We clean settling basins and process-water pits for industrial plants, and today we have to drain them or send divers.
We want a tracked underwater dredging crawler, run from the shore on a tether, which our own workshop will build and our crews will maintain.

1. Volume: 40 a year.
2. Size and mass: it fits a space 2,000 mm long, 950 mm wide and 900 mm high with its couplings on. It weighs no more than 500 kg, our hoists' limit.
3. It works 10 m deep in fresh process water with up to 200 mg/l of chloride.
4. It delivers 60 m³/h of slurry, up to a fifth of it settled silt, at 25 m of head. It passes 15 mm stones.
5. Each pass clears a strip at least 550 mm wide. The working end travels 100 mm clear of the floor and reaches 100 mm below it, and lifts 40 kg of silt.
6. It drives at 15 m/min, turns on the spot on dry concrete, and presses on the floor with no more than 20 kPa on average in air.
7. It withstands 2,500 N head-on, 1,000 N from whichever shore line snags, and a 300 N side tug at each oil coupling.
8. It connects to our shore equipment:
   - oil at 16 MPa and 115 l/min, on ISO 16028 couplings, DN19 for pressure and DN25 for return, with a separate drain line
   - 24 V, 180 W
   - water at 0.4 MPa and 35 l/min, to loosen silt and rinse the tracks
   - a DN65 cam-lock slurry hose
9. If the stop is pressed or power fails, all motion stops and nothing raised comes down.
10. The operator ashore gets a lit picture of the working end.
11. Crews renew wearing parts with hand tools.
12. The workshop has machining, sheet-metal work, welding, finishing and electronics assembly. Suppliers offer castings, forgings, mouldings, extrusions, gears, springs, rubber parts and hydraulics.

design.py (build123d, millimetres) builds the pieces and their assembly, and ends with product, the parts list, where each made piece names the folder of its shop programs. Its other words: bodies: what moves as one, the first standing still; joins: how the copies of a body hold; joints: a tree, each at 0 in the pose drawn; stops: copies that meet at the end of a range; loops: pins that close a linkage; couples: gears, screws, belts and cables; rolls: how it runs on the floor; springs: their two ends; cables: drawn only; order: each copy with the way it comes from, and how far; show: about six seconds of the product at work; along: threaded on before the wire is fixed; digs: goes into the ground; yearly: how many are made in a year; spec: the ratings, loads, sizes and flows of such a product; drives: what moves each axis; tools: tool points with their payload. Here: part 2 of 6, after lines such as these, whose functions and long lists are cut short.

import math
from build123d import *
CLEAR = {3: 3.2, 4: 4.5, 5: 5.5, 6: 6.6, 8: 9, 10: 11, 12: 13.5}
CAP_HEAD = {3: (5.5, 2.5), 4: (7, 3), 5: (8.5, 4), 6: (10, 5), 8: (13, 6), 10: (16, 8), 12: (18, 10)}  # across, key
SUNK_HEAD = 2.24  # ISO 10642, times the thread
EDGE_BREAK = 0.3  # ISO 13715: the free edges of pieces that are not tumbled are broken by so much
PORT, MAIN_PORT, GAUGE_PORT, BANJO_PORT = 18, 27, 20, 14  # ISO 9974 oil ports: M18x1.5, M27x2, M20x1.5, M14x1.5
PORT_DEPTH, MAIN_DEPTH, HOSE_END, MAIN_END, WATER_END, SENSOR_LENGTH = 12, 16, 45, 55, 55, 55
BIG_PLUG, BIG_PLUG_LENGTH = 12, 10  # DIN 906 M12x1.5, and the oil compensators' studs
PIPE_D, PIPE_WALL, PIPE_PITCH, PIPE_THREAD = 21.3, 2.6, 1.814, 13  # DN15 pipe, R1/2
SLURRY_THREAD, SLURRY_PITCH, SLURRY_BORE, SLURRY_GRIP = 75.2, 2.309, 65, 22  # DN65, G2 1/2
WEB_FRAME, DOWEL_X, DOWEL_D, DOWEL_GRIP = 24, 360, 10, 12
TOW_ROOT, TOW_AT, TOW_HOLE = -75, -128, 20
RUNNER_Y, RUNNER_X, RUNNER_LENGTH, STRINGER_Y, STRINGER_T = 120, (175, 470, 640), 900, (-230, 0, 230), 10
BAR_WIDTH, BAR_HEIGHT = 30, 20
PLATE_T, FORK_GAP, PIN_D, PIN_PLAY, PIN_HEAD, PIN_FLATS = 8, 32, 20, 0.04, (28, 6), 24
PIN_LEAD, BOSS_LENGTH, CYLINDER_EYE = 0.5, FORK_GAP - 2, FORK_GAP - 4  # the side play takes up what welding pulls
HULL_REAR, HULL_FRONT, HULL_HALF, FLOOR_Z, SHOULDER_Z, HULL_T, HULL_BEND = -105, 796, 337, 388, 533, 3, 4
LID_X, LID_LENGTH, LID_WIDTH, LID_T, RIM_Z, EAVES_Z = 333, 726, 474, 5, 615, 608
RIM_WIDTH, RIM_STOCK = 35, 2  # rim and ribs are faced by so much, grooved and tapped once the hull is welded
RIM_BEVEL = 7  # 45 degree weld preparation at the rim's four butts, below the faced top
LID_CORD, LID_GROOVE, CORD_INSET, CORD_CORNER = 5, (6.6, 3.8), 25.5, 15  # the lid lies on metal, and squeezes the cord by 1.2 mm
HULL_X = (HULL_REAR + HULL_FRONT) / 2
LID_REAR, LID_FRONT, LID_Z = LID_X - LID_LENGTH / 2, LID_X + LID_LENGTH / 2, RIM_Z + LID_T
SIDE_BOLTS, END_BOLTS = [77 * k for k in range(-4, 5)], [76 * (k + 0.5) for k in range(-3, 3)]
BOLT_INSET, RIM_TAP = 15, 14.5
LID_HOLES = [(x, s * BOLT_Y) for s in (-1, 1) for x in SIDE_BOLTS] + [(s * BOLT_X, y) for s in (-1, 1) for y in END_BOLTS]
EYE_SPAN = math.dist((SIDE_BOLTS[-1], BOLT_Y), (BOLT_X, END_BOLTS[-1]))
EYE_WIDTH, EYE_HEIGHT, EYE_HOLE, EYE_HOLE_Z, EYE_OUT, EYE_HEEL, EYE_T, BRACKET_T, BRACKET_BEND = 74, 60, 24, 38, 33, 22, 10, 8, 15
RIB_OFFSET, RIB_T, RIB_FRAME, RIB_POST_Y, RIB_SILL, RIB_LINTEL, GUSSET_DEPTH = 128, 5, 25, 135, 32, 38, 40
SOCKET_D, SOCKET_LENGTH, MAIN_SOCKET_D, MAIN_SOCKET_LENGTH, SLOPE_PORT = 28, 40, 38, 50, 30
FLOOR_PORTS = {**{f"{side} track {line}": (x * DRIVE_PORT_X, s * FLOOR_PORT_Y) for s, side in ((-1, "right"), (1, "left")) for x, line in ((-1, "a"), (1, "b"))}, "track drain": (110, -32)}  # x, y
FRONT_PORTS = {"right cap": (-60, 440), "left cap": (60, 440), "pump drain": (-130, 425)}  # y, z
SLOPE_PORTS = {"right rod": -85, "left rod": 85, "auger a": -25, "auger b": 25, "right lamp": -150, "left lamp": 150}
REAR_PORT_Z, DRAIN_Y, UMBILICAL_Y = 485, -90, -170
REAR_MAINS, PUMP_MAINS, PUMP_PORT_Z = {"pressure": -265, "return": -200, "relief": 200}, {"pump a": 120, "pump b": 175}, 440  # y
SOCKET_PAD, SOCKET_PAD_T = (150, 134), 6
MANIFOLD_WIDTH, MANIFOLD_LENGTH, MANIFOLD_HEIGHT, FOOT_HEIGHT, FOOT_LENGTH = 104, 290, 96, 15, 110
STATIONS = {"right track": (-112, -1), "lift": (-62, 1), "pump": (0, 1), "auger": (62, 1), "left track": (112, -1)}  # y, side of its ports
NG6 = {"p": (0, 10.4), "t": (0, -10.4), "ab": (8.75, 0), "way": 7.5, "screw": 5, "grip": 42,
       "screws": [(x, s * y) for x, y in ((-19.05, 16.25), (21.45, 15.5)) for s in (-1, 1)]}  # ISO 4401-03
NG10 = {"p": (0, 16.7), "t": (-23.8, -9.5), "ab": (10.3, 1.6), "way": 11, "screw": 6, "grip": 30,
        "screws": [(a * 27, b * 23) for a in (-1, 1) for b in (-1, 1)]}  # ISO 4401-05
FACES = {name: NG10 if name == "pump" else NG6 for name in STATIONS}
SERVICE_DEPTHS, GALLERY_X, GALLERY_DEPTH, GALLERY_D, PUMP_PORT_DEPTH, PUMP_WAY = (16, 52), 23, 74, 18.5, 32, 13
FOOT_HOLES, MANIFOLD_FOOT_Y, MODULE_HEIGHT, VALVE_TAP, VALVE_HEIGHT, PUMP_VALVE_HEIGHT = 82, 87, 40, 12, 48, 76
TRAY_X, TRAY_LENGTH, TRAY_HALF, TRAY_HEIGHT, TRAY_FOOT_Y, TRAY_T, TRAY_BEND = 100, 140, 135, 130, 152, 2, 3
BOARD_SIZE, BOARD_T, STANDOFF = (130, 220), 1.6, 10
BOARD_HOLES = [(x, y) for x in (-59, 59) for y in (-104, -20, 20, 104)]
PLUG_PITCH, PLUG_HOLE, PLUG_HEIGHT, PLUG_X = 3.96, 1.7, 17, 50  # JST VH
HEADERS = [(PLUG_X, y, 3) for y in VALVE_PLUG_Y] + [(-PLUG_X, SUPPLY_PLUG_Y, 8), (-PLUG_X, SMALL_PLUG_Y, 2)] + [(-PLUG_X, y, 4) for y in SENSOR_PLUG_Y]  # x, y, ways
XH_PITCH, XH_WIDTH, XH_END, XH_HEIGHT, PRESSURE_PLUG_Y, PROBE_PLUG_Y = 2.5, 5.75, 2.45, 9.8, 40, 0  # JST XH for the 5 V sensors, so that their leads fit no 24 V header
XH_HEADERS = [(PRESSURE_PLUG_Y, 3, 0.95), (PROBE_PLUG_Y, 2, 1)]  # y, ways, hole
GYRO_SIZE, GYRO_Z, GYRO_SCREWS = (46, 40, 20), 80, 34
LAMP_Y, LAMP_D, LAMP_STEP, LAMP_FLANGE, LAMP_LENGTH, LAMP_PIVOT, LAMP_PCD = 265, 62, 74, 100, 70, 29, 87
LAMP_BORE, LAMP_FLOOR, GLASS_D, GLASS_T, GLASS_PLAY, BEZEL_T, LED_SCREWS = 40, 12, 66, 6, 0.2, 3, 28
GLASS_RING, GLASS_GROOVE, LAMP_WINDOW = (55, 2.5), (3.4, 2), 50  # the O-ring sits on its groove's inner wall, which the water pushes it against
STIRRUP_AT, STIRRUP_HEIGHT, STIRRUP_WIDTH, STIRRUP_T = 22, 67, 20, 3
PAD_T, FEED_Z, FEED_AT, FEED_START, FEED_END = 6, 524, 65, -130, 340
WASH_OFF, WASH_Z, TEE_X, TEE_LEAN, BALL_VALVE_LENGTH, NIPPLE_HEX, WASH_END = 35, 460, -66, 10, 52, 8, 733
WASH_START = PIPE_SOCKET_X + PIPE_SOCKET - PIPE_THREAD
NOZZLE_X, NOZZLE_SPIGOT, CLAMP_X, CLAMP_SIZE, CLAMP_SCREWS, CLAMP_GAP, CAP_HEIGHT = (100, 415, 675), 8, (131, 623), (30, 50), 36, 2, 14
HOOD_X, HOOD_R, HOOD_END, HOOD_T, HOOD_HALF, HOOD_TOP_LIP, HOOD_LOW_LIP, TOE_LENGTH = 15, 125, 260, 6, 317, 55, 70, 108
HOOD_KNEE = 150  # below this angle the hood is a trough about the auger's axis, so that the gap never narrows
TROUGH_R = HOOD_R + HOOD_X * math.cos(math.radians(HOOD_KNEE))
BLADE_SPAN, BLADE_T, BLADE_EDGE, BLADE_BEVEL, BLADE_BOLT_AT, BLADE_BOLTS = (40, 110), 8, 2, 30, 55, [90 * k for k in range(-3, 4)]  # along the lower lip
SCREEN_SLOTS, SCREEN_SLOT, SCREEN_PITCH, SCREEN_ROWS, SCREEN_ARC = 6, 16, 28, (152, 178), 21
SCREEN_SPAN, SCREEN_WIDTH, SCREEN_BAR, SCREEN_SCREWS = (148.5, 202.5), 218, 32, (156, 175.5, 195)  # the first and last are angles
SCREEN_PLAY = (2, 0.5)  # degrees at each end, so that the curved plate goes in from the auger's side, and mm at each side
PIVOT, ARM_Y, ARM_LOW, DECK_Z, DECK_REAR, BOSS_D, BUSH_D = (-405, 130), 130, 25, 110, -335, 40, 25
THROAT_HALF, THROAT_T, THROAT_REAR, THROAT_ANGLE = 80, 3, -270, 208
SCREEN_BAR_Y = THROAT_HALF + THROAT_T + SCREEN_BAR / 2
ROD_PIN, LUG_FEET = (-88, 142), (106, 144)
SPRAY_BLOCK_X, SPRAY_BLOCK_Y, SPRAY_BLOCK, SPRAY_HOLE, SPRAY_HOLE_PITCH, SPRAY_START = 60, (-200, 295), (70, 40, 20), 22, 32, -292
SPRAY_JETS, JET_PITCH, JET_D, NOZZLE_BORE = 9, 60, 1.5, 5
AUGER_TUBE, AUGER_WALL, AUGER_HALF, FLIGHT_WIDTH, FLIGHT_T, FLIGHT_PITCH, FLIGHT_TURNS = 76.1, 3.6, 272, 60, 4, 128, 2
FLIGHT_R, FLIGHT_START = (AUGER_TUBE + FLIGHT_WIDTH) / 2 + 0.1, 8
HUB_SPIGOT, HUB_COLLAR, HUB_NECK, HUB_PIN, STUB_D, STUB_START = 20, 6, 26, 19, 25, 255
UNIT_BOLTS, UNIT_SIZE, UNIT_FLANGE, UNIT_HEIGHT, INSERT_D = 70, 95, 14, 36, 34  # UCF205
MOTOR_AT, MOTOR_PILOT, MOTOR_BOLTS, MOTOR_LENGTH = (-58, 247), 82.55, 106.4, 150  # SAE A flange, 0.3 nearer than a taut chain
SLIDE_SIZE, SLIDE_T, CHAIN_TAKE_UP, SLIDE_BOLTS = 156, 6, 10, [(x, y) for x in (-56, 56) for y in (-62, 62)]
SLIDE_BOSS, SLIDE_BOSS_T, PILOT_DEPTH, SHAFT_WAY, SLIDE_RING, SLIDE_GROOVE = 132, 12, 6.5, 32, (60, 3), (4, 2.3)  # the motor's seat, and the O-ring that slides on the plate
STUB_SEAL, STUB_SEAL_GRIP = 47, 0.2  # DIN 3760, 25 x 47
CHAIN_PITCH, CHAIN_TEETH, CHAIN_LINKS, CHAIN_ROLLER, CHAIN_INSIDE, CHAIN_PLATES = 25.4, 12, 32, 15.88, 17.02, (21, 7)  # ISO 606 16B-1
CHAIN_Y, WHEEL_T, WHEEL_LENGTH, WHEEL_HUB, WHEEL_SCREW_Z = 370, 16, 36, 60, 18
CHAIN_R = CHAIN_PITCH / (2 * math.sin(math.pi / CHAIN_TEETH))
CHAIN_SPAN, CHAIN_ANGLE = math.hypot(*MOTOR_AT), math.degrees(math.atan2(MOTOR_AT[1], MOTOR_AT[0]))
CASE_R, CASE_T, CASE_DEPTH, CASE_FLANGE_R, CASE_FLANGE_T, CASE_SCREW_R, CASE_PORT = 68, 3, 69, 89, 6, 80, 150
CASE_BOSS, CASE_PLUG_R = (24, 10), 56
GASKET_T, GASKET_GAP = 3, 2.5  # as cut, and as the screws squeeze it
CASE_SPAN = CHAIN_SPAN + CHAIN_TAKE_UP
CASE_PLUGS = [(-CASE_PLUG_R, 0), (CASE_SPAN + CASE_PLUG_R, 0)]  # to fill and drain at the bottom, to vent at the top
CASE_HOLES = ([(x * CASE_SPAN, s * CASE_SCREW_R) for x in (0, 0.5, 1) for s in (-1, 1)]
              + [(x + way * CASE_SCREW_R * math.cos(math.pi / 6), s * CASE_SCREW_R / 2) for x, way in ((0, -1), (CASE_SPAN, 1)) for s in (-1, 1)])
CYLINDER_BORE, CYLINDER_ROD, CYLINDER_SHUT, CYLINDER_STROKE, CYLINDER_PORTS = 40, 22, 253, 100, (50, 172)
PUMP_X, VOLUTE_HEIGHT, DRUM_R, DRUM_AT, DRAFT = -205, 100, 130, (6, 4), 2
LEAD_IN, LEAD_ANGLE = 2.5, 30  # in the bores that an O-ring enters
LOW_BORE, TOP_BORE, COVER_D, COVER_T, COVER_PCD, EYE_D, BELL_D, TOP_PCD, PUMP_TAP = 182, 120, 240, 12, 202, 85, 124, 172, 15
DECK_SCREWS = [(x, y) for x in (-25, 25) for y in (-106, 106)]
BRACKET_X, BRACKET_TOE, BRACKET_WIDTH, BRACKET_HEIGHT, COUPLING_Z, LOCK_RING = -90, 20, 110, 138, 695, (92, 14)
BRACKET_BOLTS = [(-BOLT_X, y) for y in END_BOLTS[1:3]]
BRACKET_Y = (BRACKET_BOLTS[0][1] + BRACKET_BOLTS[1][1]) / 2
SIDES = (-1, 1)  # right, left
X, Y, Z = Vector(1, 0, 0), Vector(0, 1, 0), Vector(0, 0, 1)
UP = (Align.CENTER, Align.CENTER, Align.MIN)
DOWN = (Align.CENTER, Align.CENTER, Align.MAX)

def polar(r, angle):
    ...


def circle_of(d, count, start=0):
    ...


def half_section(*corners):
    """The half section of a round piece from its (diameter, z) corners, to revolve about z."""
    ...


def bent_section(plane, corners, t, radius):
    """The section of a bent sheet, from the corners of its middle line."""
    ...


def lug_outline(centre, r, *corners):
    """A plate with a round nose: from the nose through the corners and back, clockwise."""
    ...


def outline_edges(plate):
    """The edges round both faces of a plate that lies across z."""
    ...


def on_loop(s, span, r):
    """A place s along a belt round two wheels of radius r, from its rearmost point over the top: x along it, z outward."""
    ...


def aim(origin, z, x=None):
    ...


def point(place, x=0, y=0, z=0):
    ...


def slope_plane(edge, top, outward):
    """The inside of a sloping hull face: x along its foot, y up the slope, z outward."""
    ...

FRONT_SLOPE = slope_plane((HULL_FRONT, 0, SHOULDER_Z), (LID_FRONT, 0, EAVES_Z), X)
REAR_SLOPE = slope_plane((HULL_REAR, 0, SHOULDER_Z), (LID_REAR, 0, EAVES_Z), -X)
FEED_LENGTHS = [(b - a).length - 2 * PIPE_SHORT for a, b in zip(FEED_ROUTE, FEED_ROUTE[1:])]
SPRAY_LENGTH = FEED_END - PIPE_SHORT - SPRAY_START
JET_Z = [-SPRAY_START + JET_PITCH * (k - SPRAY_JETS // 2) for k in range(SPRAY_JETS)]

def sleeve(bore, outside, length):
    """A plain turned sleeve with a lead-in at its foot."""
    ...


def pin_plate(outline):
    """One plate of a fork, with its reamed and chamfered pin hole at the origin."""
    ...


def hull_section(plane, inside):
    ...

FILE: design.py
HULL_INSIDE = [(-LID_WIDTH / 2, EAVES_Z), (-HULL_HALF, SHOULDER_Z), (-HULL_HALF, FLOOR_Z), (HULL_HALF, FLOOR_Z), (HULL_HALF, SHOULDER_Z), (LID_WIDTH / 2, EAVES_Z)]
SLOPE_START = HULL_BEND / 2  # where a shoulder's bend ends


def hip_cut(plane, foot, top):
    """What a sloping face loses beyond its hip, which runs from the foot corner up to the rim's corner."""
    foot, top = plane.to_local_coords(Vector(foot)), plane.to_local_coords(Vector(top))
    start = foot + (top - foot) * (SLOPE_START / top.Y)
    out = foot.X + math.copysign(5, foot.X - top.X)
    with BuildSketch(plane.offset(-1), mode=Mode.PRIVATE) as corner:
        Polygon((start.X, start.Y), (top.X, top.Y), (top.X, top.Y + 1), (out, top.Y + 1), (out, start.Y), align=None)
    return corner.sketch


def make_tub():
    """Floor, sides and shoulders in one sheet."""
    with BuildPart() as part:
        extrude(hull_section(Plane.YZ.offset(HULL_REAR), HULL_INSIDE), HULL_FRONT - HULL_REAR, dir=X)
        for s in SIDES:
            shoulder = slope_plane((0, s * HULL_HALF, SHOULDER_Z), (0, s * LID_WIDTH / 2, EAVES_Z), Y * s)
            for foot, top in ((HULL_REAR, LID_REAR), (HULL_FRONT, LID_FRONT)):
                extrude(hip_cut(shoulder, (foot, s * HULL_HALF, SHOULDER_Z), (top, s * LID_WIDTH / 2, EAVES_Z)), HULL_T + 2, dir=shoulder.z_dir, mode=Mode.SUBTRACT)
        with Locations((0, 0, FLOOR_Z)), Locations(*FLOOR_PORTS.values()):
            Hole(SOCKET_D / 2 + 0.1, HULL_T + 1)
    return part.part


def end_wall(foot, top, slope, wall_holes, slope_holes):
    """An end of the hull: an upright wall and a sloping top, with (y, z, d) and (y, d) holes for the sockets."""
    inside = [(foot, FLOOR_Z), (foot, SHOULDER_Z), (top, EAVES_Z)]
    with BuildPart() as part:
        extrude(hull_section(Plane.XZ, inside if foot > top else inside[::-1]), HULL_HALF, both=True)
        for s in SIDES:
            extrude(hip_cut(slope, (foot, s * HULL_HALF, SHOULDER_Z), (top, s * LID_WIDTH / 2, EAVES_Z)), HULL_T + 2, dir=slope.z_dir, mode=Mode.SUBTRACT)
            with Locations((foot, s * HULL_HALF, SHOULDER_Z + 1)):
                Box(12, 3.2, 8, mode=Mode.SUBTRACT)  # bend relief, welded shut
        for y, z, d in wall_holes:
            with Locations((foot, y, z)):
                Cylinder(d / 2 + 0.1, 4 * HULL_T, rotation=(0, 90, 0), mode=Mode.SUBTRACT)
        for y, d in slope_holes:
            with Locations(slope), Locations((y * slope.x_dir.Y, SLOPE_PORT)):
                Cylinder(d / 2 + 0.1, 4 * HULL_T, mode=Mode.SUBTRACT)
    return part.part


def make_front_wall():
    wall_holes = [(y, z, SOCKET_D) for y, z in FRONT_PORTS.values()] + [(y, PUMP_PORT_Z, MAIN_SOCKET_D) for y in PUMP_MAINS.values()]
    return end_wall(HULL_FRONT, LID_FRONT, FRONT_SLOPE, wall_holes, [(y, SOCKET_D) for y in SLOPE_PORTS.values()])


def make_rear_wall():
    return end_wall(HULL_REAR, LID_REAR, REAR_SLOPE, [(y, REAR_PORT_Z, MAIN_SOCKET_D) for y in REAR_MAINS.values()] + [(DRAIN_Y, REAR_PORT_Z, SOCKET_D)], [(UMBILICAL_Y, SOCKET_D)])


SOCKET_PAD_Y = (REAR_MAINS["pressure"] + REAR_MAINS["return"]) / 2


def make_socket_pad():
    """Inside the rear wall, from the floor to the slope's bend: takes the side pull on the two quick couplers"""
    with BuildPart() as part:
        with BuildSketch():
            with Locations((0, 4)):
                RectangleRounded(*SOCKET_PAD, 10, align=(Align.CENTER, Align.MIN))
            with Locations(*[(REAR_MAINS[name] - SOCKET_PAD_Y, REAR_PORT_Z - FLOOR_Z) for name in ("pressure", "return")]):
                Circle(MAIN_SOCKET_D / 2 + 0.1, mode=Mode.SUBTRACT)
        extrude(amount=SOCKET_PAD_T)
    return part.part


def make_rib(stock=0):
    """A bulkhead whose posts hold floor and lid apart against the water's pressure. Its top is level with the rim"""
    rim, under, post, side = LID_WIDTH / 2, RIM_Z - BAR_HEIGHT, RIB_POST_Y + RIB_FRAME, HULL_HALF - RIB_FRAME
    half = [(HULL_HALF - 8, FLOOR_Z), (HULL_HALF, FLOOR_Z + 8), (HULL_HALF, SHOULDER_Z - 4), (HULL_HALF - 4, SHOULDER_Z + 3), (rim + 8, EAVES_Z - 6), (rim + 8, under),
            (rim - RIM_WIDTH, under), (rim - RIM_WIDTH, RIM_Z + stock)]
    window = [(post, FLOOR_Z + RIB_FRAME), (side, FLOOR_Z + RIB_FRAME), (side, SHOULDER_Z - 12), (rim + RIB_FRAME, under - RIB_LINTEL), (post, under - RIB_LINTEL)]
    with BuildPart() as part:
        with BuildSketch() as outline:
            Polygon(*half, *[(-y, z) for y, z in reversed(half)], align=None)
            with Locations((0, FLOOR_Z + RIB_SILL)):
                Rectangle(2 * RIB_POST_Y, RIM_Z - RIB_LINTEL - FLOOR_Z - RIB_SILL, align=(Align.CENTER, Align.MIN), mode=Mode.SUBTRACT)
            for s in SIDES:
                Polygon(*[(s * y, z) for y, z in window[::s]], align=None, mode=Mode.SUBTRACT)
            fillet([v for wire in outline.face().inner_wires() for v in wire.vertices()], 15)
        extrude(amount=RIB_T / 2, both=True)
    return part.part


def make_gusset():
    """Behind a cheek: takes the cylinder's pull into the floor and the slope"""
    rear, rise = HULL_FRONT - GUSSET_DEPTH, (EAVES_Z - SHOULDER_Z) / (HULL_FRONT - LID_FRONT)
    with BuildPart() as part:
        with BuildSketch() as outline:
            Polygon((rear - GUSSET_DEPTH, FLOOR_Z), (HULL_FRONT, FLOOR_Z), (HULL_FRONT, SHOULDER_Z), (rear, SHOULDER_Z + rise * GUSSET_DEPTH), align=None)
            chamfer(outline.vertices().group_by(Axis.X)[-1], 5)
        extrude(amount=RIB_T / 2, both=True)
    return part.part


def tapped_bar(length, height, d, places, depth, width=BAR_WIDTH):
    """Flat bar along x, its top at z = 0, tapped from above."""
    with BuildPart() as part:
        Box(length, width, height, align=DOWN)
        with Locations(*[(x, 0) for x in places]):
            Cylinder(d / 2, depth, align=DOWN, mode=Mode.SUBTRACT)
    return part.part


RUNNER_HOLES = [x - HULL_X for x in RUNNER_X]


def cord_line(along, across, wider=0):
    """The middle of the lid's groove, or a line so much outside it, for a lid that measures `along` x and `across` it."""
    with BuildSketch(mode=Mode.PRIVATE) as line:
        RectangleRounded(along + 2 * (wider - CORD_INSET), across + 2 * (wider - CORD_INSET), CORD_CORNER + wider)
    return line.sketch


def rim_bar(length, bolts, along, across, bevel=0):
    """A bar of the rim, with the hatch toward +y. The groove lies inside the bolts, whose holes are blind"""
    (wide, deep), middle = LID_GROOVE, Pos(0, across / 2 - BOLT_INSET)
    with BuildPart() as part:
        with Locations((0, RIM_WIDTH / 2 - BOLT_INSET)):
            Box(length, RIM_WIDTH, BAR_HEIGHT, align=DOWN)
        if bevel:
            chamfer(part.edges().filter_by(Axis.Y).group_by(Axis.Z)[-1], bevel)
        with Locations(*[(x, 0) for x in bolts]):
            Cylinder(4, RIM_TAP, align=DOWN, mode=Mode.SUBTRACT)
        with BuildSketch(), Locations(middle):
            add(cord_line(along, across, wide / 2))
            add(cord_line(along, across, -wide / 2), mode=Mode.SUBTRACT)
        extrude(amount=-deep, mode=Mode.SUBTRACT)
    return part.part


def make_side_rim():
    return rim_bar(LID_LENGTH, SIDE_BOLTS, LID_LENGTH, LID_WIDTH)


def make_end_rim():
    """Its bevels are welded full before the rim is faced, so that the groove crosses the butts in solid metal. The weld metal is"""
    return rim_bar(LID_WIDTH - 2 * RIM_WIDTH, END_BOLTS, LID_WIDTH, LID_LENGTH, RIM_BEVEL)


def make_runner():
    """Stiffens the floor from below, and takes the chassis screws and a dowel"""
    with BuildPart() as part:
        add(tapped_bar(RUNNER_LENGTH, BAR_HEIGHT, 10, RUNNER_HOLES, BAR_HEIGHT, BAR_HEIGHT))
        with Locations((DOWEL_X - HULL_X, 0)):
            Hole(DOWEL_D / 2 - 0.01)
    return part.part


def make_tow_eye():
    """Welded under the runners' rear ends. The tether's strain rope, to which its hoses and cable are strapped, pulls here"""
    half, end = RUNNER_Y + BAR_HEIGHT / 2, HULL_X - RUNNER_LENGTH / 2
    with BuildPart() as part:
        extrude(lug_outline((TOW_AT, 0), TOW_HOLE + 2, (end, half), (TOW_ROOT, half), (TOW_ROOT, -half), (end, -half)), PLATE_T, dir=-Z)
        with Locations((TOW_AT, 0)):
            Hole(TOW_HOLE / 2)
    return part.part


def make_stringer():
    """Halves the floor's panels between the runners and the sides"""
    with BuildPart() as part:
        Box(RUNNER_LENGTH, STRINGER_T, BAR_HEIGHT, align=DOWN)
    return part.part


def make_foot_bar():
    """Welded on the floor, under the manifold and the tray"""
    return tapped_bar(FOOT_LENGTH, FOOT_HEIGHT, 8, [-FOOT_HOLES / 2, FOOT_HOLES / 2], FOOT_HEIGHT)


def socket(thread, d, length):
    """A weld-in socket with an oil port at each end."""
    end = length / 2
    with BuildPart() as part:
        revolve(half_section((thread, -end), (d - 2, -end), (d, 1 - end), (d, end - 1), (d - 2, end), (thread, end)), Axis.Z)
    return part.part


def make_port_socket():
    return socket(PORT, SOCKET_D, SOCKET_LENGTH)


def make_main_socket():
    return socket(MAIN_PORT, MAIN_SOCKET_D, MAIN_SOCKET_LENGTH)


def make_lid(edge_break=EDGE_BREAK):
    with BuildPart() as part:
        with BuildSketch():
            RectangleRounded(LID_LENGTH, LID_WIDTH, 4)
            with Locations(*LID_HOLES):
                Circle(CLEAR[8] / 2, mode=Mode.SUBTRACT)
        extrude(amount=LID_T)
        if edge_break:
            chamfer(outline_edges(part), edge_break)
    return part.part


def make_lid_gasket():
    """An O-ring, stretched round the inner wall of the rim's groove, which the water pushes it against"""
    path = cord_line(LID_LENGTH, LID_WIDTH, (LID_CORD - LID_GROOVE[0]) / 2).wire()
    with BuildPart() as part:
        with BuildSketch(Plane(path @ 0, z_dir=path % 0)):
            Circle(LID_CORD / 2)
        sweep(path=path)
    return part.part


def make_lifting_eye():
    """A foot under two lid bolts on the x axis, and an upright with the shackle's hole."""
    y = EYE_OUT - EYE_T / 2
    with BuildPart() as part:
        extrude(bent_section(Plane.YZ, [(-EYE_HEEL, EYE_T / 2), (y, EYE_T / 2), (y, EYE_HEIGHT)], EYE_T, BRACKET_BEND), EYE_WIDTH / 2, both=True)
        chamfer(part.edges().filter_by(Axis.Y).group_by(Axis.Z)[-1], 12)
        with Locations((-EYE_SPAN / 2, 0), (EYE_SPAN / 2, 0)):
            Hole(CLEAR[8] / 2)
        with Locations((0, y, EYE_HOLE_Z)):
            Cylinder(EYE_HOLE / 2, 2 * EYE_T, rotation=(90, 0, 0), mode=Mode.SUBTRACT)
    return part.part


def make_hose_bracket():
    """Carries the slurry coupling, and takes the shore hose's drag into the rim through two of the lid's bolts."""
    x = BRACKET_X + BRACKET_T / 2
    with BuildPart() as part:
        extrude(bent_section(Plane.XZ, [(BRACKET_TOE, BRACKET_T / 2), (x, BRACKET_T / 2), (x, BRACKET_HEIGHT)], BRACKET_T, BRACKET_BEND), BRACKET_WIDTH / 2, both=True)
        chamfer(part.edges().filter_by(Axis.X).group_by(Axis.Z)[-1], 4)
        with Locations(*[(LID_X + bolt_x, bolt_y - BRACKET_Y) for bolt_x, bolt_y in BRACKET_BOLTS]):
            Hole(CLEAR[8] / 2)
        with Locations(aim((x, 0, COUPLING_Z - LID_Z), X)):
            Cylinder(SLURRY_THREAD / 2 + 0.4, 2 * BRACKET_T, mode=Mode.SUBTRACT)
    return part.part


# ================================================================ valves and electrics
def manifold_bores():
    """Every bore of the manifold as (mouth, way in, diameter, depth, thread pitch or 0). Its valve face is z = 0."""
    half, end = MANIFOLD_WIDTH / 2, MANIFOLD_LENGTH / 2
    main, service, gauge = (MAIN_PORT, MAIN_DEPTH + 4, 2), (PORT, PORT_DEPTH + 3, 1.5), (GAUGE_PORT, PORT_DEPTH + 3, 1.5)
    bores = []
    for x, far in ((-GALLERY_X, main), (GALLERY_X, gauge)):  # return and pressure galleries; the pump motor's oil comes straight back into the first
        bores += [((x, s * end, -GALLERY_DEPTH), Y * -s, GALLERY_D, end + 1, 0) for s in SIDES]
        bores += [((x, -end, -GALLERY_DEPTH), Y, *main), ((x, end, -GALLERY_DEPTH), -Y, *far)]
    for name, (y, side) in STATIONS.items():
        face = FACES[name]
        for (x, dy), s in zip((face["t"], face["p"]), SIDES):
            bores.append(((x, y + dy, 0), Vector(s * GALLERY_X - x, 0, -GALLERY_DEPTH).normalized(), face["way"], GALLERY_DEPTH - 4, 0))
        lines = [(PUMP_PORT_DEPTH, PUMP_WAY, main)] if name == "pump" else [(depth, face["way"], service) for depth in SERVICE_DEPTHS]
        for x, (depth, d, port) in zip((side * face["ab"][0], -side * face["ab"][0]), lines):
            mouth = (side * half, y + face["ab"][1], -depth)
            bores += [((x, mouth[1], 0), -Z, face["way"], depth, 0), (mouth, X * -side, d, half - side * x, 0), (mouth, X * -side, *port)]
        bores += [((x, y + dy, 0), -Z, face["screw"], VALVE_TAP, {5: 0.8, 6: 1}[face["screw"]]) for x, dy in face["screws"]]
    return bores


MANIFOLD_SCREWS = [(a * FOOT_HOLES / 2, b * MANIFOLD_FOOT_Y) for b in SIDES for a in SIDES]
MANIFOLD_SINK = 18


def make_manifold():
    """Four NG6 stations and one NG10 on one pressure and one return gallery"""
    with BuildPart() as part:
        Box(MANIFOLD_WIDTH, MANIFOLD_LENGTH, MANIFOLD_HEIGHT, align=DOWN)
        for mouth, inward, d, depth, pitch in manifold_bores():
            with Locations(aim(Vector(mouth) - inward * 2, inward)):
                Cylinder(d / 2, depth + 2, align=UP, mode=Mode.SUBTRACT)
        with Locations(*MANIFOLD_SCREWS):
            Hole(CLEAR[8] / 2)
            Cylinder(7, MANIFOLD_SINK, align=DOWN, mode=Mode.SUBTRACT)
    return part.part


def bought_valve(face, size, coil, coil_span):
    """A body with its coils along x, and a lead box on top."""
    with BuildPart() as part:
        Box(*size, align=UP)
        with Locations(aim((coil_span[0], 0, size[2] / 2), X)):
            Cylinder(coil / 2, coil_span[1] - coil_span[0], align=UP)
        with Locations((0, 0, size[2])):
            Box(26, 42, 22, align=UP)
            with Locations(*face["screws"]):
                Hole(CLEAR[face["screw"]] / 2)
                Cylinder(CAP_HEAD[face["screw"]][0] / 2 + 0.5, size[2] - face["grip"], align=DOWN, mode=Mode.SUBTRACT)
    return part.part


def make_valve():
    """Bought NG6 valve with two coils."""
    return bought_valve(NG6, (70, 46, VALVE_HEIGHT), 43, (-98, 98))


def make_pump_valve():
    """Bought NG10 valve with one coil."""
    return bought_valve(NG10, (102, 70, PUMP_VALVE_HEIGHT), 62, (-62, 143))


def make_valve_module():
    """Bought NG6 sandwich valve with a cartridge at each end."""
    with BuildPart() as part:
        Box(84, 46, MODULE_HEIGHT, align=UP)
        with Locations((0, 0, MODULE_HEIGHT / 2)):
            Cylinder(12, 130, rotation=(0, 90, 0))
        with Locations(*NG6["screws"]):
            Hole(CLEAR[5] / 2)
    return part.part


def make_tray():
    """Holds the board high above any bilge water"""
    y, top, foot = TRAY_HALF - TRAY_T / 2, TRAY_HEIGHT - TRAY_T / 2, TRAY_T / 2
    with BuildPart() as part:
        extrude(bent_section(Plane.YZ, [(-TRAY_FOOT_Y - 14, foot), (-y, foot), (-y, top), (y, top), (y, foot), (TRAY_FOOT_Y + 14, foot)], TRAY_T, TRAY_BEND), TRAY_LENGTH / 2, both=True)
        with GridLocations(FOOT_HOLES, 2 * TRAY_FOOT_Y, 2, 2):
            Hole(CLEAR[8] / 2)
        with Locations(*BOARD_HOLES):
            Hole(2.1)
        with Locations(*[aim((s * GYRO_SCREWS / 2, y, GYRO_Z), Y) for s in SIDES]):
            Cylinder(CLEAR[4] / 2, 2 * TRAY_T, mode=Mode.SUBTRACT)
    return part.part


def make_valve_board():
    with BuildPart() as part:
        with BuildSketch():
            RectangleRounded(*BOARD_SIZE, 3)
            with Locations(*BOARD_HOLES):
                Circle(CLEAR[3] / 2, mode=Mode.SUBTRACT)
            for x, y, ways in HEADERS:
                with Locations((x, y)), GridLocations(0, PLUG_PITCH, 1, ways):
                    Circle(PLUG_HOLE / 2, mode=Mode.SUBTRACT)
            for y, ways, hole in XH_HEADERS:
                with Locations((-PLUG_X, y)), GridLocations(0, XH_PITCH, 1, ways):
                    Circle(hole / 2, mode=Mode.SUBTRACT)
        extrude(amount=BOARD_T)
    return part.part


def make_plug(ways):
    """A JST VH header with its keyed, latched plug."""
    with BuildPart() as part:
        Box(8.5, ways * PLUG_PITCH, PLUG_HEIGHT, align=UP)
        with Locations((5, 0, 5)):
            Box(2, 5, 9, align=UP)
    return part.part


def make_xh_plug(ways):
    """A shrouded JST XH header with its keyed plug."""
    with BuildPart() as part:
        Box(XH_WIDTH, (ways - 1) * XH_PITCH + 2 * XH_END, XH_HEIGHT, align=UP)
    return part.part


def make_leak_probe():
    """A float switch, which water and oil lift alike, just above the floor; its foot lies under a tray screw."""
    with BuildPart() as part:
        with Locations((0, 15, 0)):
            Box(20, 50, 2, align=UP)
        Hole(CLEAR[8] / 2)
        with Locations((0, 29, 0)):
            Cylinder(4, 22)
            Cylinder(7, 6, align=UP)
            with Locations((0, 0, 1 - FOOT_HEIGHT)):
                Cylinder(9.5, 10, align=UP)
    return part.part


def make_gyro():
    """Bought attitude and heading sensor, tapped in its base, with its lead on +y."""
    with BuildPart() as part:
        with BuildSketch():
            RectangleRounded(*GYRO_SIZE[:2], 4)
        extrude(amount=GYRO_SIZE[2])
        with GridLocations(GYRO_SCREWS, 0, 2, 1):
            Cylinder(2, 8, align=UP, mode=Mode.SUBTRACT)
    return part.part


# ================================================================ lamps
def make_lamp_housing():
    front, glass = LAMP_LENGTH, LAMP_LENGTH - GLASS_T
    ledge = glass - GLASS_PLAY  # the O-ring holds the glass against the bezel
    inner, outer, floor = GLASS_RING[0], GLASS_RING[0] + 2 * GLASS_GROOVE[0], glass - GLASS_GROOVE[1]
    with BuildPart() as part:
        revolve(half_section((PORT, 0), (LAMP_D - 4, 0), (LAMP_D, 2), (LAMP_D, 40), (LAMP_STEP, 46), (LAMP_STEP, glass), (LAMP_FLANGE, glass), (LAMP_FLANGE, front),
                             (GLASS_D + 0.4, front), (GLASS_D + 0.4, ledge), (outer, ledge), (outer, floor), (inner, floor), (inner, ledge), (LAMP_WINDOW, ledge), (LAMP_WINDOW, glass - 6),
                             (LAMP_BORE, 44), (LAMP_BORE, LAMP_FLOOR), (PORT, LAMP_FLOOR)), Axis.Z)
        with Locations(*circle_of(LAMP_PCD, 6)):
            Hole(2)
        for s in SIDES:
            with Locations(aim((0, s * LAMP_D / 2, LAMP_PIVOT), Y * s)):
                Cylinder(2.5, 6.5, align=DOWN, mode=Mode.SUBTRACT)
        with Locations(*[(s * LED_SCREWS / 2, 0, LAMP_FLOOR) for s in SIDES]):
            Cylinder(1.5, 7, align=DOWN, mode=Mode.SUBTRACT)
    return part.part


def make_lamp_bezel():
    with BuildPart() as part:
        with BuildSketch():
            Circle(LAMP_FLANGE / 2)
            Circle(GLASS_D / 2 - 6, mode=Mode.SUBTRACT)
            with Locations(*circle_of(LAMP_PCD, 6)):
                Circle(CLEAR[4] / 2, mode=Mode.SUBTRACT)
        extrude(amount=BEZEL_T)
    return part.part


def make_led_module():
    """Bought LED with driver and collimator on an aluminium base"""
    with BuildPart() as part:
        revolve(half_section((0, 0), (LAMP_BORE - 2, 0), (LAMP_BORE - 2, 3), (16, 3), (20, 40), (16, 44), (0, 46)), Axis.Z)
        with Locations(*[(s * LED_SCREWS / 2, 0) for s in SIDES]):
            Hole(CLEAR[3] / 2)
    return part.part


def make_camera_module():
    """Bought camera between two LEDs, on the same base; it looks out of the right housing"""
    with BuildPart() as part:
        revolve(half_section((0, 0), (LAMP_BORE - 2, 0), (LAMP_BORE - 2, 3), (18, 3), (18, 42), (17, 50), (12, 50), (12, 48), (0, 49)), Axis.Z)
        with PolarLocations(8, 2, 90), Locations((0, 0, 38)):
            Box(12, 14, 4, align=(Align.MIN, Align.CENTER, Align.MIN))
        with Locations(*[(s * LED_SCREWS / 2, 0) for s in SIDES]):
            Hole(CLEAR[3] / 2)
    return part.part


def make_stirrup():
    y, top = (LAMP_D + STIRRUP_T) / 2, STIRRUP_HEIGHT + 10
    with BuildPart() as part:
        extrude(bent_section(Plane.XZ, [(-y, top), (-y, STIRRUP_T / 2), (y, STIRRUP_T / 2), (y, top)], STIRRUP_T, HULL_BEND), STIRRUP_WIDTH / 2, both=True)
        fillet(part.edges().filter_by(Axis.X).group_by(Axis.Z)[-1], 8)
        with Locations((0, 0, STIRRUP_HEIGHT)):
            Cylinder(CLEAR[5] / 2, 2 * LAMP_D, rotation=(0, 90, 0), mode=Mode.SUBTRACT)
    return part.part


# ================================================================ water pipes
def pipe(length, holes=(), d=0):
    """DN15 pipe along z, with holes through the wall on its +x side."""
    with BuildPart() as part:
        with BuildSketch():
            Circle(PIPE_D / 2)
            Circle(PIPE_D / 2 - PIPE_WALL, mode=Mode.SUBTRACT)
        extrude(amount=length)
        for z in holes:
            with Locations(aim((0, 0, z), X)):
                Cylinder(d / 2, PIPE_D, align=UP, mode=Mode.SUBTRACT)
    return part.part


def make_rear_pipe():
    return pipe(FEED_LENGTHS[0])


def make_side_pipe():
    return pipe(FEED_LENGTHS[1])


def make_front_pipe():
    return pipe(FEED_LENGTHS[3])

def make_wash_pipe():
    return pipe(WASH_END - WASH_START, [x - WASH_START for x in NOZZLE_X], NOZZLE_SPIGOT + 0.1)


def make_spray_bar():
    return pipe(SPRAY_LENGTH, JET_Z, JET_D)


def make_pipe_plug():
    spigot = PIPE_D - 2 * PIPE_WALL - 0.2
    with BuildPart() as part:
        revolve(half_section((0, 4), (PIPE_D - 2, 4), (PIPE_D, 3), (PIPE_D, 0), (spigot, 0), (spigot, -4.5), (spigot - 1, -5), (0, -5)), Axis.Z)
    return part.part


def make_nozzle():
    with BuildPart() as part:
        revolve(half_section((NOZZLE_BORE, -3), (NOZZLE_SPIGOT, -3), (NOZZLE_SPIGOT, 0), (14, 0), (14, 24), (10, 26), (10, 38), (8, 39), (JET_D, 39), (JET_D, 34.6), (NOZZLE_BORE, 34)), Axis.Z)
    return part.part


def make_pipe_pad():
    """Welded between the hull and the feed pipe."""
    with BuildPart() as part:
        with BuildSketch():
            RectangleRounded(30, 14, 2)
        extrude(amount=PAD_T)
    return part.part


def clamp_half(height, hole, depth):
    """Half of a pipe clamp. The pipe lies along x at the origin, and the half below it."""
    with BuildPart() as part:
        with Locations((0, 0, -CLAMP_GAP / 2)):
            Box(*CLAMP_SIZE, height, align=DOWN)
            with GridLocations(0, CLAMP_SCREWS, 1, 2):
                Cylinder(hole / 2, depth, align=DOWN, mode=Mode.SUBTRACT)
        Cylinder(PIPE_D / 2, CLAMP_SIZE[0], rotation=(0, 90, 0), mode=Mode.SUBTRACT)
    return part.part


def make_clamp_base():
    return clamp_half(WASH_OFF - CLAMP_GAP / 2, 6, 12)


def make_clamp_cap():
    return clamp_half(CAP_HEIGHT, CLEAR[6], CAP_HEIGHT)


# ================================================================ head
def on_hood(angle, r=HOOD_R, beyond=0):
    """A place on the hood's round, or that far beyond it along the tangent."""
    (x, z), (dx, dz) = polar(r, angle), polar(beyond, angle + 90)
    return HOOD_X + x + dx, z + dz


def on_trough(angle, r=TROUGH_R, beyond=0):
    """The same, on the trough."""
    x, z = on_hood(angle, r, beyond)
    return x - HOOD_X, z


def hood_line(end, inset=0):
    """The hood's section from the top of its round to that angle on the trough, so far inside its outer face."""
    with BuildLine(mode=Mode.PRIVATE) as line:
        CenterArc((HOOD_X, 0), HOOD_R - inset, 90, HOOD_KNEE - 90)
        Line(on_hood(HOOD_KNEE, HOOD_R - inset), on_trough(HOOD_KNEE, TROUGH_R - inset))
        CenterArc((0, 0), TROUGH_R - inset, HOOD_KNEE, end - HOOD_KNEE)
    return line.edges()


def hood_room():
    """What a plate that stands on the hood's back loses to it."""
    with BuildSketch(mode=Mode.PRIVATE) as room:
        with BuildLine():
            add(hood_line(HOOD_END))
            Line(on_trough(HOOD_END), on_hood(90))
        make_face()
    return room.sketch


def end_line():
    """The back and the sole of the hood's end plates, which skid below the trough."""
    start = 360 - HOOD_KNEE
    with BuildLine(mode=Mode.PRIVATE) as line:
        CenterArc((0, 0), TROUGH_R, 180, start - 180)
        Line(on_trough(start), on_hood(start))
        CenterArc((HOOD_X, 0), HOOD_R, start, HOOD_END - start)
        Line(HOOD_HEEL, HOOD_TOE)
    return line.edges()


def on_lip(beyond, r=TROUGH_R):
    """A frame on the hood's lower lip: x across the machine, y toward the edge, z up."""
    x, z = on_trough(HOOD_END, r, beyond)
    return aim((x, 0, z), Vector(*polar(-1, HOOD_END)).rotate(Axis.X, 90), -Y)


HOOD_HEEL, HOOD_TOE = on_hood(HOOD_END), on_hood(HOOD_END, beyond=TOE_LENGTH)
HOOD_AT_DECK = (HOOD_X - math.sqrt(HOOD_R ** 2 - DECK_Z ** 2), DECK_Z)
THROAT_FOOT, THROAT_TOP = on_trough(THROAT_ANGLE), (THROAT_REAR, DECK_Z)
THROAT_LENGTH = math.dist(THROAT_FOOT, THROAT_TOP)


def trough_strip(start, end, r, t, width):
    """A strip rolled about the auger's axis, between two angles; r is its outside."""
    with BuildPart(mode=Mode.PRIVATE) as part:
        with BuildSketch(Plane(Rot(0, -start, 0))), Locations((r - t / 2, 0)):
            Rectangle(t, width)
        revolve(axis=Axis((0, 0, 0), -Y), revolution_arc=end - start)
    return part.part


def on_screen(angle, y=0):
    """A frame on the screen's inner face, with z toward the auger's axis."""
    x, z = on_trough(angle, TROUGH_R - HOOD_T)
    return aim((x, y, z), Vector(-x, 0, -z), Y)


def make_hood(edge_break=EDGE_BREAK):
    """Rolled round the auger, 8 mm off its flights from the lower lip to above the window for the suction screen."""
    inset = HOOD_T / 2
    with BuildPart() as part:
        with BuildSketch(Plane.XZ):
            with BuildLine():
                Line((HOOD_TOP_LIP, HOOD_R - inset), on_hood(90, HOOD_R - inset))
                add(hood_line(HOOD_END, inset))
                Line(on_trough(HOOD_END, TROUGH_R - inset), on_trough(HOOD_END, TROUGH_R - inset, HOOD_LOW_LIP))
            trace(line_width=HOOD_T)
        extrude(amount=HOOD_HALF, both=True)
        if edge_break:  # both lips
            chamfer(part.edges().filter_by(Axis.Y).sort_by(Axis.X)[-4:], edge_break)
        (start, end), (ends, sides) = SCREEN_SPAN, SCREEN_PLAY
        add(trough_strip(start - ends, end + ends, TROUGH_R + inset, 2 * HOOD_T, SCREEN_WIDTH + 2 * sides), mode=Mode.SUBTRACT)
        with Locations(on_lip(BLADE_BOLT_AT)), Locations(*[(x, 0) for x in BLADE_BOLTS]):
            Cylinder(CLEAR[8] / 2, HOOD_T, align=UP, mode=Mode.SUBTRACT)
    return part.part


def make_screen():
    """The suction screen: two rows of slots in a rolled plate that lies flush in the hood, so that it can be renewed"""
    with BuildPart() as part:
        add(trough_strip(*SCREEN_SPAN, TROUGH_R, HOOD_T, SCREEN_WIDTH))
        for start in SCREEN_ROWS:
            with BuildSketch(Plane(Rot(0, -start, 0))), Locations((TROUGH_R - HOOD_T / 2, 0)), GridLocations(0, SCREEN_PITCH, 1, SCREEN_SLOTS):
                Rectangle(2 * HOOD_T, SCREEN_SLOT)
            revolve(axis=Axis((0, 0, 0), -Y), revolution_arc=SCREEN_ARC, mode=Mode.SUBTRACT)
        with Locations(*[on_screen(angle, s * SCREEN_BAR_Y) for s in SIDES for angle in SCREEN_SCREWS]):
            CounterSinkHole(CLEAR[6] / 2, 3 * SUNK_HEAD, counter_sink_angle=90)
    return part.part


def make_screen_bar():
    """Welded behind the hood's window, beside the throat: takes the screen's screws"""
    with BuildPart() as part:
        add(trough_strip(HOOD_KNEE, THROAT_ANGLE - 1, TROUGH_R + HOOD_T, HOOD_T, SCREEN_BAR))
        with Locations(*[on_screen(angle) for angle in SCREEN_SCREWS]):
            Cylinder(3, 3 * HOOD_T, align=DOWN, mode=Mode.SUBTRACT)
    return part.part


def make_blade():
    """The cutting edge, bolted under the hood's lower lip so that it can be renewed"""
    back, edge = BLADE_SPAN
    bevel = (BLADE_T - BLADE_EDGE) / math.tan(math.radians(BLADE_BEVEL))
    with BuildPart() as part:
        with BuildSketch(Plane.YZ):
            Polygon((back, 0), (edge, 0), (edge, BLADE_EDGE), (edge - bevel, BLADE_T), (back, BLADE_T), align=None)
        extrude(amount=HOOD_HALF - 2, both=True)
        with Locations(*[aim((x, BLADE_BOLT_AT, 0), -Z) for x in BLADE_BOLTS]):
            CounterSinkHole(CLEAR[8] / 2, 4 * SUNK_HEAD, counter_sink_angle=90)
    return part.part


def make_end_plate():
    with BuildPart() as part:
        with BuildSketch():
            with BuildLine():
                add(hood_line(180) + end_line())
                Polyline(HOOD_TOE, (HOOD_TOP_LIP, HOOD_R), on_hood(90))
            make_face()
            Circle(STUB_D / 2 + 2, mode=Mode.SUBTRACT)
            with GridLocations(UNIT_BOLTS, UNIT_BOLTS, 2, 2):
                Circle(CLEAR[10] / 2, mode=Mode.SUBTRACT)
        extrude(amount=PLATE_T / 2, both=True)
    return part.part


ALONG_CHAIN = Rot(0, 0, CHAIN_ANGLE)
CASE_TAPS = [tuple(point(ALONG_CHAIN, *hole))[:2] for hole in CASE_HOLES]
SLIDE_TAPS = [tuple(point(ALONG_CHAIN, CHAIN_SPAN + x, y))[:2] for x, y in SLIDE_BOLTS]
CASE_PORT_AT = tuple(point(ALONG_CHAIN, CASE_PORT))[:2]
UNIT_HOLES = [(a * UNIT_BOLTS / 2, b * UNIT_BOLTS / 2) for a in SIDES for b in SIDES]


def make_motor_plate(edge_break=EDGE_BREAK):
    """The hood's left end, carried up to hold the auger motor's slide. It is the chain case's back, so every hole inside the gasket is tapped or sealed."""
    top = point(ALONG_CHAIN, CASE_SPAN).Y + CASE_FLANGE_R + 5
    with BuildPart() as part:
        with BuildSketch() as outline:
            with BuildLine():
                add(end_line())
                Polyline(HOOD_TOE, (92, 10), (HOOD_TOP_LIP + 8, HOOD_R), (32, MOTOR_AT[1]), (32, top), (-154, top), (-154, 225), on_trough(180))
            make_face()
            fillet(outline.vertices().group_by(Axis.Y)[-1], 28)
            Circle(STUB_SEAL / 2, mode=Mode.SUBTRACT)
            with Locations(ALONG_CHAIN * Pos(CHAIN_SPAN + CHAIN_TAKE_UP / 2, 0)):
                SlotCenterToCenter(CHAIN_TAKE_UP, SHAFT_WAY + 2, mode=Mode.SUBTRACT)  # for the motor's shaft
            for d, spots in ((6, CASE_TAPS), (10, SLIDE_TAPS + UNIT_HOLES), (BIG_PLUG, [CASE_PORT_AT])):
                with Locations(*spots):
                    Circle(d / 2, mode=Mode.SUBTRACT)
        extrude(amount=PLATE_T / 2, both=True)
        if edge_break:
            chamfer(outline_edges(part), edge_break)
        with Locations((0, 0, -PLATE_T / 2)):
            Cone(STUB_SEAL / 2 + math.tan(math.radians(LEAD_ANGLE)), STUB_SEAL / 2, 1, align=UP, mode=Mode.SUBTRACT)
    return part.part


def make_motor_slide():
    """The panel that carries the auger motor. It slides along x on its four bolts to tension the chain.
    One O-ring seals the motor's pilot, and one in its back the shaft's way, with the screws outside both."""
    pilot, back, (wide, deep) = MOTOR_PILOT + 0.05, SLIDE_BOSS_T, SLIDE_GROOVE
    inner, outer = SLIDE_RING[0], SLIDE_RING[0] + 2 * wide
    with BuildPart() as part:
        with BuildSketch(Plane.XY.offset(back)):
            RectangleRounded(SLIDE_SIZE, SLIDE_SIZE, 14)
            with Locations(*[(x - CHAIN_TAKE_UP / 2, y) for x, y in SLIDE_BOLTS]):
                SlotCenterToCenter(CHAIN_TAKE_UP, CLEAR[10], mode=Mode.SUBTRACT)
        extrude(amount=-SLIDE_T)
        Cylinder(SLIDE_BOSS / 2, back, align=UP)
        revolve(half_section((0, 0), (pilot + FACE_ROOM, 0), (pilot + FACE_ROOM, FACE_RECESS), (pilot, FACE_RECESS), (pilot, PILOT_DEPTH), (SHAFT_WAY, PILOT_DEPTH), (SHAFT_WAY, back), (0, back)), Axis.Z, mode=Mode.SUBTRACT)
        revolve(half_section((inner, back), (inner, back - deep), (outer, back - deep), (outer, back)), Axis.Z, mode=Mode.SUBTRACT)
        with GridLocations(0, MOTOR_BOLTS, 1, 2):
            Hole(6)
    return part.part


def make_arm(edge_break=EDGE_BREAK):
    """From the pivot to the hood's back, under the pump's deck."""
    with BuildPart() as part:
        extrude(lug_outline(PIVOT, 32, (DECK_REAR - 8, DECK_Z), (-57, DECK_Z), (-57, ARM_LOW), (-300, ARM_LOW)), PLATE_T / 2, both=True)
        extrude(hood_room(), PLATE_T, both=True, mode=Mode.SUBTRACT)
        with Locations(PIVOT):
            Hole(BOSS_D / 2 + 0.1)
        if edge_break:
            chamfer(outline_edges(part), edge_break)
    return part.part


def make_pivot_boss():
    return sleeve(BUSH_D, BOSS_D, BOSS_LENGTH)


def make_pivot_bush():
    return sleeve(PIN_D + 0.16, BUSH_D + 0.07, BOSS_LENGTH)  # its bore closes to 20.1 as it is pressed in


def make_hood_lug():
    """Takes a lift cylinder's rod."""
    front, rear = [Vector(on_hood(angle)) - Vector(ROD_PIN) for angle in LUG_FEET]
    with BuildSketch() as outline:
        add(lug_outline((0, 0), 22, (front.X, front.Y), (rear.X, rear.Y)))
        with Locations(Vector(HOOD_X, 0) - Vector(ROD_PIN)):
            Circle(HOOD_R, mode=Mode.SUBTRACT)
    return pin_plate(outline.sketch)


def make_deck():
    """The pump stands on it and draws through it"""
    with BuildPart() as part:
        with BuildSketch():
            with Locations((DECK_REAR, 0)):
                Rectangle(HOOD_AT_DECK[0] - DECK_REAR, 2 * ARM_Y + PLATE_T, align=(Align.MIN, Align.CENTER))
            with Locations((PUMP_X, 0)):
                Circle(BELL_D / 2 + 1, mode=Mode.SUBTRACT)
                with Locations(*DECK_SCREWS):
                    Circle(CLEAR[10] / 2, mode=Mode.SUBTRACT)
                with GridLocations(164, THROAT_HALF + ARM_Y, 2, 2):  # silt drains off here
                    SlotOverall(72, 26, mode=Mode.SUBTRACT)
        extrude(amount=PLATE_T)
    return part.part


def make_throat_side():
    """A side of the suction throat"""
    with BuildPart() as part:
        with BuildSketch():
            Polygon(on_trough(THROAT_ANGLE + 5), HOOD_AT_DECK, (THROAT_REAR - 14, DECK_Z), align=None)
            add(hood_room(), mode=Mode.SUBTRACT)
        extrude(amount=THROAT_T / 2, both=True)
    return part.part


def make_throat_floor():
    """Leads the slurry from the screen up to the pump's eye"""
    with BuildPart() as part:
        Box(THROAT_LENGTH, 2 * THROAT_HALF, THROAT_T, align=(Align.MIN, Align.CENTER, Align.MIN))
    return part.part


def make_spray_block():
    """Holds the spray bar in the front one of its two holes, under a clamp bolt."""
    with BuildPart() as part:
        Box(*SPRAY_BLOCK)
        with GridLocations(SPRAY_HOLE_PITCH, 0, 2, 1):
            Hole(SPRAY_HOLE / 2)
        with Locations(aim((SPRAY_HOLE_PITCH / 2, 0, 0), Y)):
            Cylinder(3, SPRAY_BLOCK[1] / 2, align=UP, mode=Mode.SUBTRACT)
    return part.part


def make_auger_tube():
    """The auger's core, with a vent for welding"""
    with BuildPart() as part:
        with BuildSketch():
            Circle(AUGER_TUBE / 2)
            Circle(AUGER_TUBE / 2 - AUGER_WALL, mode=Mode.SUBTRACT)
        extrude(amount=AUGER_HALF, both=True)
        with Locations(aim((0, 0, 0), -X)):
            Cylinder(3, AUGER_TUBE, align=UP, mode=Mode.SUBTRACT)
    return part.part


def flight(left):
    """Bought helicoid flighting, rolled between cones and cut to two turns"""
    path = Helix(FLIGHT_PITCH, FLIGHT_PITCH * FLIGHT_TURNS, FLIGHT_R, lefthand=left)
    with BuildPart() as part:
        with BuildSketch(Plane(path @ 0, x_dir=X, z_dir=Y)):
            Rectangle(FLIGHT_WIDTH, FLIGHT_T)
        sweep(path=path, is_frenet=True)
    return part.part


def make_right_hand_flight():
    return flight(False)


def make_left_hand_flight():
    return flight(True)


def make_auger_hub():
    """Closes the tube and takes a stub shaft with its shear pin"""
    spigot, end = AUGER_TUBE - 2 * AUGER_WALL - 0.3, HUB_COLLAR + HUB_NECK
    with BuildPart() as part:
        revolve(half_section((STUB_D, -HUB_SPIGOT), (spigot - 2, -HUB_SPIGOT), (spigot, 1 - HUB_SPIGOT), (spigot, 0), (76, 0), (76, HUB_COLLAR), (50, HUB_COLLAR), (50, end - 1), (48, end), (STUB_D, end)), Axis.Z)
        with Locations((0, 0, HUB_PIN)):
            Cylinder(4, 60, rotation=(0, 90, 0), mode=Mode.SUBTRACT)
    return part.part


IDLE_STUB_END, DRIVE_STUB_END, KEY_Y, KEY_LENGTH = HOOD_HALF + PLATE_T + UNIT_HEIGHT - 2, CHAIN_Y + 31, CHAIN_Y + (WHEEL_LENGTH - WHEEL_T) / 2, WHEEL_LENGTH


def stub(end, keyed):
    """A stub shaft; z counts from the auger's middle."""
    d = STUB_D - 0.02
    with BuildPart() as part:
        revolve(half_section((0, STUB_START), (d - 2, STUB_START), (d, STUB_START + 1), (d, end - 1), (d - 2, end), (8.7, end), (6, end - 2.3), (6, end - 10), (0, end - 10)), Axis.Z)  # M6 to draw it out
        with Locations((0, 0, AUGER_HALF + HUB_PIN)):
            Cylinder(4, 60, rotation=(0, 90, 0), mode=Mode.SUBTRACT)
        if keyed:
            with BuildSketch(*[Plane((s * (STUB_D / 2 - 4), 0, KEY_Y), x_dir=Z, z_dir=X * s) for s in SIDES]):
                SlotOverall(KEY_LENGTH, 8)  # DIN 6885, two keys opposite
            extrude(amount=5, mode=Mode.SUBTRACT)
    return part.part


def make_idle_stub():
    return stub(IDLE_STUB_END, False)


def make_drive_stub():
    return stub(DRIVE_STUB_END, True)


def make_unit_housing():
    """Bought UCF205 flange bearing, housing and outer ring."""
    with BuildPart() as part:
        with BuildSketch() as outline:
            Circle(UNIT_SIZE / 2 - 5)
            for angle in (45, -45):
                SlotCenterToCenter(UNIT_BOLTS * math.sqrt(2), UNIT_SIZE - UNIT_BOLTS, rotation=angle)
            fillet(outline.vertices().filter_by(lambda v: math.hypot(v.X, v.Y) < UNIT_SIZE / 2 - 4.9 and min(abs(v.X), abs(v.Y)) > 1), 8)
            with GridLocations(UNIT_BOLTS, UNIT_BOLTS, 2, 2):
                Circle(6, mode=Mode.SUBTRACT)
        extrude(amount=UNIT_FLANGE)
        revolve(half_section((0, UNIT_FLANGE), (76, UNIT_FLANGE), (74, 25), (70, 27), (58, 27), (54, 23), (0, 23)), Axis.Z)
        Hole(17.05)
    return part.part


INSERT_SCREWS = [aim((0, 0, UNIT_HEIGHT - 5), Vector(polar(1, angle))) for angle in (0, 120)]


def make_unit_insert():
    """Its inner ring, with two locking screws."""
    with BuildPart() as part:
        revolve(half_section((STUB_D, 2), (INSERT_D, 2), (INSERT_D, UNIT_HEIGHT), (STUB_D, UNIT_HEIGHT)), Axis.Z)
        with Locations(*INSERT_SCREWS):
            Cylinder(3, INSERT_D, align=UP, mode=Mode.SUBTRACT)
    return part.part


def make_auger_motor():
    """Bought orbital motor with end ports. Its flange face is z = 0."""
    with BuildPart() as part:
        with BuildSketch():
            Circle(48)
            SlotCenterToCenter(MOTOR_BOLTS, 28)
            make_hull()
            with GridLocations(MOTOR_BOLTS, 0, 2, 1):
                Circle(CLEAR[12] / 2, mode=Mode.SUBTRACT)
        extrude(amount=-14)
        revolve(half_section((0, 6), (MOTOR_PILOT, 6), (MOTOR_PILOT, -90), (86, -92), (86, 4 - MOTOR_LENGTH), (78, -MOTOR_LENGTH), (0, -MOTOR_LENGTH)), Axis.Z)
        with Locations((0, 0, 6)):
            Cylinder(STUB_D / 2 + 0.05, 46, align=DOWN, mode=Mode.SUBTRACT)
        with Locations((0, -18, -MOTOR_LENGTH), (0, 18, -MOTOR_LENGTH)):
            Cylinder(PORT / 2, PORT_DEPTH + 3, align=UP, mode=Mode.SUBTRACT)
    return part.part


def keyed_shaft(d, start, end, key, key_start, key_end, proud):
    """A bought motor's output shaft with its key."""
    with BuildPart() as part:
        with Locations((0, 0, start)):
            Cylinder(d / 2, end - start, align=UP)
        with Locations((0, 0, key_start)):
            Box(d / 2 + proud, key, key_end - key_start, align=(Align.MIN, Align.CENTER, Align.MIN))
    return part.part


def make_chain_wheel(length=WHEEL_LENGTH, screw_z=WHEEL_SCREW_Z):
    """Bought 16B-1 wheel, bored, with two keyways and a set screw over one of them"""
    with BuildPart() as part:
        with BuildSketch():
            Circle(CHAIN_R + 5)
            with PolarLocations(CHAIN_R + 0.6, CHAIN_TEETH):
                Circle(CHAIN_ROLLER / 2 + 0.7, mode=Mode.SUBTRACT)
        extrude(amount=WHEEL_T / 2, both=True)
        with Locations((0, 0, -WHEEL_T / 2)):
            Cylinder(WHEEL_HUB / 2, length, align=UP)
        Hole(STUB_D / 2)
        Box(STUB_D + 6.6, 8, 3 * length, mode=Mode.SUBTRACT)
        with Locations(aim((0, 0, screw_z), X)):
            Cylinder(3, WHEEL_HUB, align=UP, mode=Mode.SUBTRACT)
    return part.part


def make_chain():
    """Bought roller chain: two bands of side plates and the rollers between them"""
    step, (high, thick) = (2 * CHAIN_SPAN + 2 * math.pi * CHAIN_R) / CHAIN_LINKS, CHAIN_PLATES
    with BuildPart() as part:
        with BuildSketch(Plane.XZ.offset(CHAIN_INSIDE / 2), Plane.XZ.offset(-CHAIN_INSIDE / 2 - thick)), Locations((CHAIN_SPAN / 2, 0)):
            SlotCenterToCenter(CHAIN_SPAN, 2 * CHAIN_R + high)
            SlotCenterToCenter(CHAIN_SPAN, 2 * CHAIN_R - high, mode=Mode.SUBTRACT)
        extrude(amount=thick)
        with Locations(*[on_loop(k * step, CHAIN_SPAN, CHAIN_R) for k in range(CHAIN_LINKS)]):
            Cylinder(CHAIN_ROLLER / 2, CHAIN_INSIDE + 2, rotation=(90, 0, 0))
    return part.part


def make_case_wall():
    """Half of the chain case's rim"""
    r = CASE_R + CASE_T / 2
    with BuildPart() as part:
        with BuildSketch():
            with BuildLine():
                Line((CASE_SPAN / 2, r), (0, r))
                CenterArc((0, 0), r, 90, 180)
                Line((0, -r), (CASE_SPAN / 2, -r))
            trace(line_width=CASE_T)
        extrude(amount=CASE_DEPTH)
    return part.part


def case_ring(t, edge_break=0):
    with BuildPart() as part:
        with BuildSketch():
            with Locations((CASE_SPAN / 2, 0)):
                SlotCenterToCenter(CASE_SPAN, 2 * CASE_FLANGE_R)
                SlotCenterToCenter(CASE_SPAN, 2 * CASE_R, mode=Mode.SUBTRACT)
            with Locations(*CASE_HOLES):
                Circle(CLEAR[6] / 2, mode=Mode.SUBTRACT)
        extrude(amount=t)
        if edge_break:
            chamfer(outline_edges(part), edge_break)
    return part.part


def make_case_flange(edge_break=EDGE_BREAK):
    return case_ring(CASE_FLANGE_T, edge_break)


def make_case_gasket():
    return case_ring(GASKET_T)


def make_case_lid(edge_break=EDGE_BREAK):
    """Closes the chain case, which is filled to its vent with oil"""
    with BuildPart() as part:
        with BuildSketch():
            with Locations((CASE_SPAN / 2, 0)):
                SlotCenterToCenter(CASE_SPAN, 2 * CASE_R + CASE_T)
            with Locations(*CASE_PLUGS):
                Circle(BIG_PLUG / 2 + 1, mode=Mode.SUBTRACT)
        extrude(amount=CASE_T)
        if edge_break:
            chamfer(outline_edges(part), edge_break)
    return part.part


def make_case_boss():
    """Welded on the case's lid, for a plug"""
    return socket(BIG_PLUG, *CASE_BOSS)


def make_stub_seal():
    """Bought seal in the motor plate, backed by the bearing unit: one lip keeps the oil in and one the grit out"""
    bore, outside = STUB_D - 0.02, STUB_SEAL + STUB_SEAL_GRIP
    with BuildPart() as part:
        revolve(half_section((bore + 4, 0), (outside - 2, 0), (outside, 1), (outside, PLATE_T), (bore + 4, PLATE_T), (bore, PLATE_T - 1.5), (bore + 3, PLATE_T / 2), (bore, 1.5)), Axis.Z)
    return part.part


def make_cylinder_barrel():
    """Bought lift cylinder along z from its cap pin, with both ports on +x."""
    with BuildPart() as part:
        revolve(half_section((0, 28), (46, 28), (50, 30), (50, 221), (44, 226), (CYLINDER_ROD + 0.1, 226), (CYLINDER_ROD + 0.1, 65 + CYLINDER_STROKE),
                             (CYLINDER_BORE, 65 + CYLINDER_STROKE), (CYLINDER_BORE, 40), (0, 40)), Axis.Z)
        with BuildSketch(Plane.XZ):
            Circle(20)
            Rectangle(36, 29, align=(Align.CENTER, Align.MIN))
            Circle(PIN_D / 2 + 0.02, mode=Mode.SUBTRACT)
        extrude(amount=CYLINDER_EYE / 2, both=True)
        with Locations(*[aim((38, 0, z), X) for z in CYLINDER_PORTS]):
            Cylinder(11, 17, align=DOWN)
            Cylinder(BANJO_PORT / 2, PORT_DEPTH + 2, align=DOWN, mode=Mode.SUBTRACT)
    return part.part
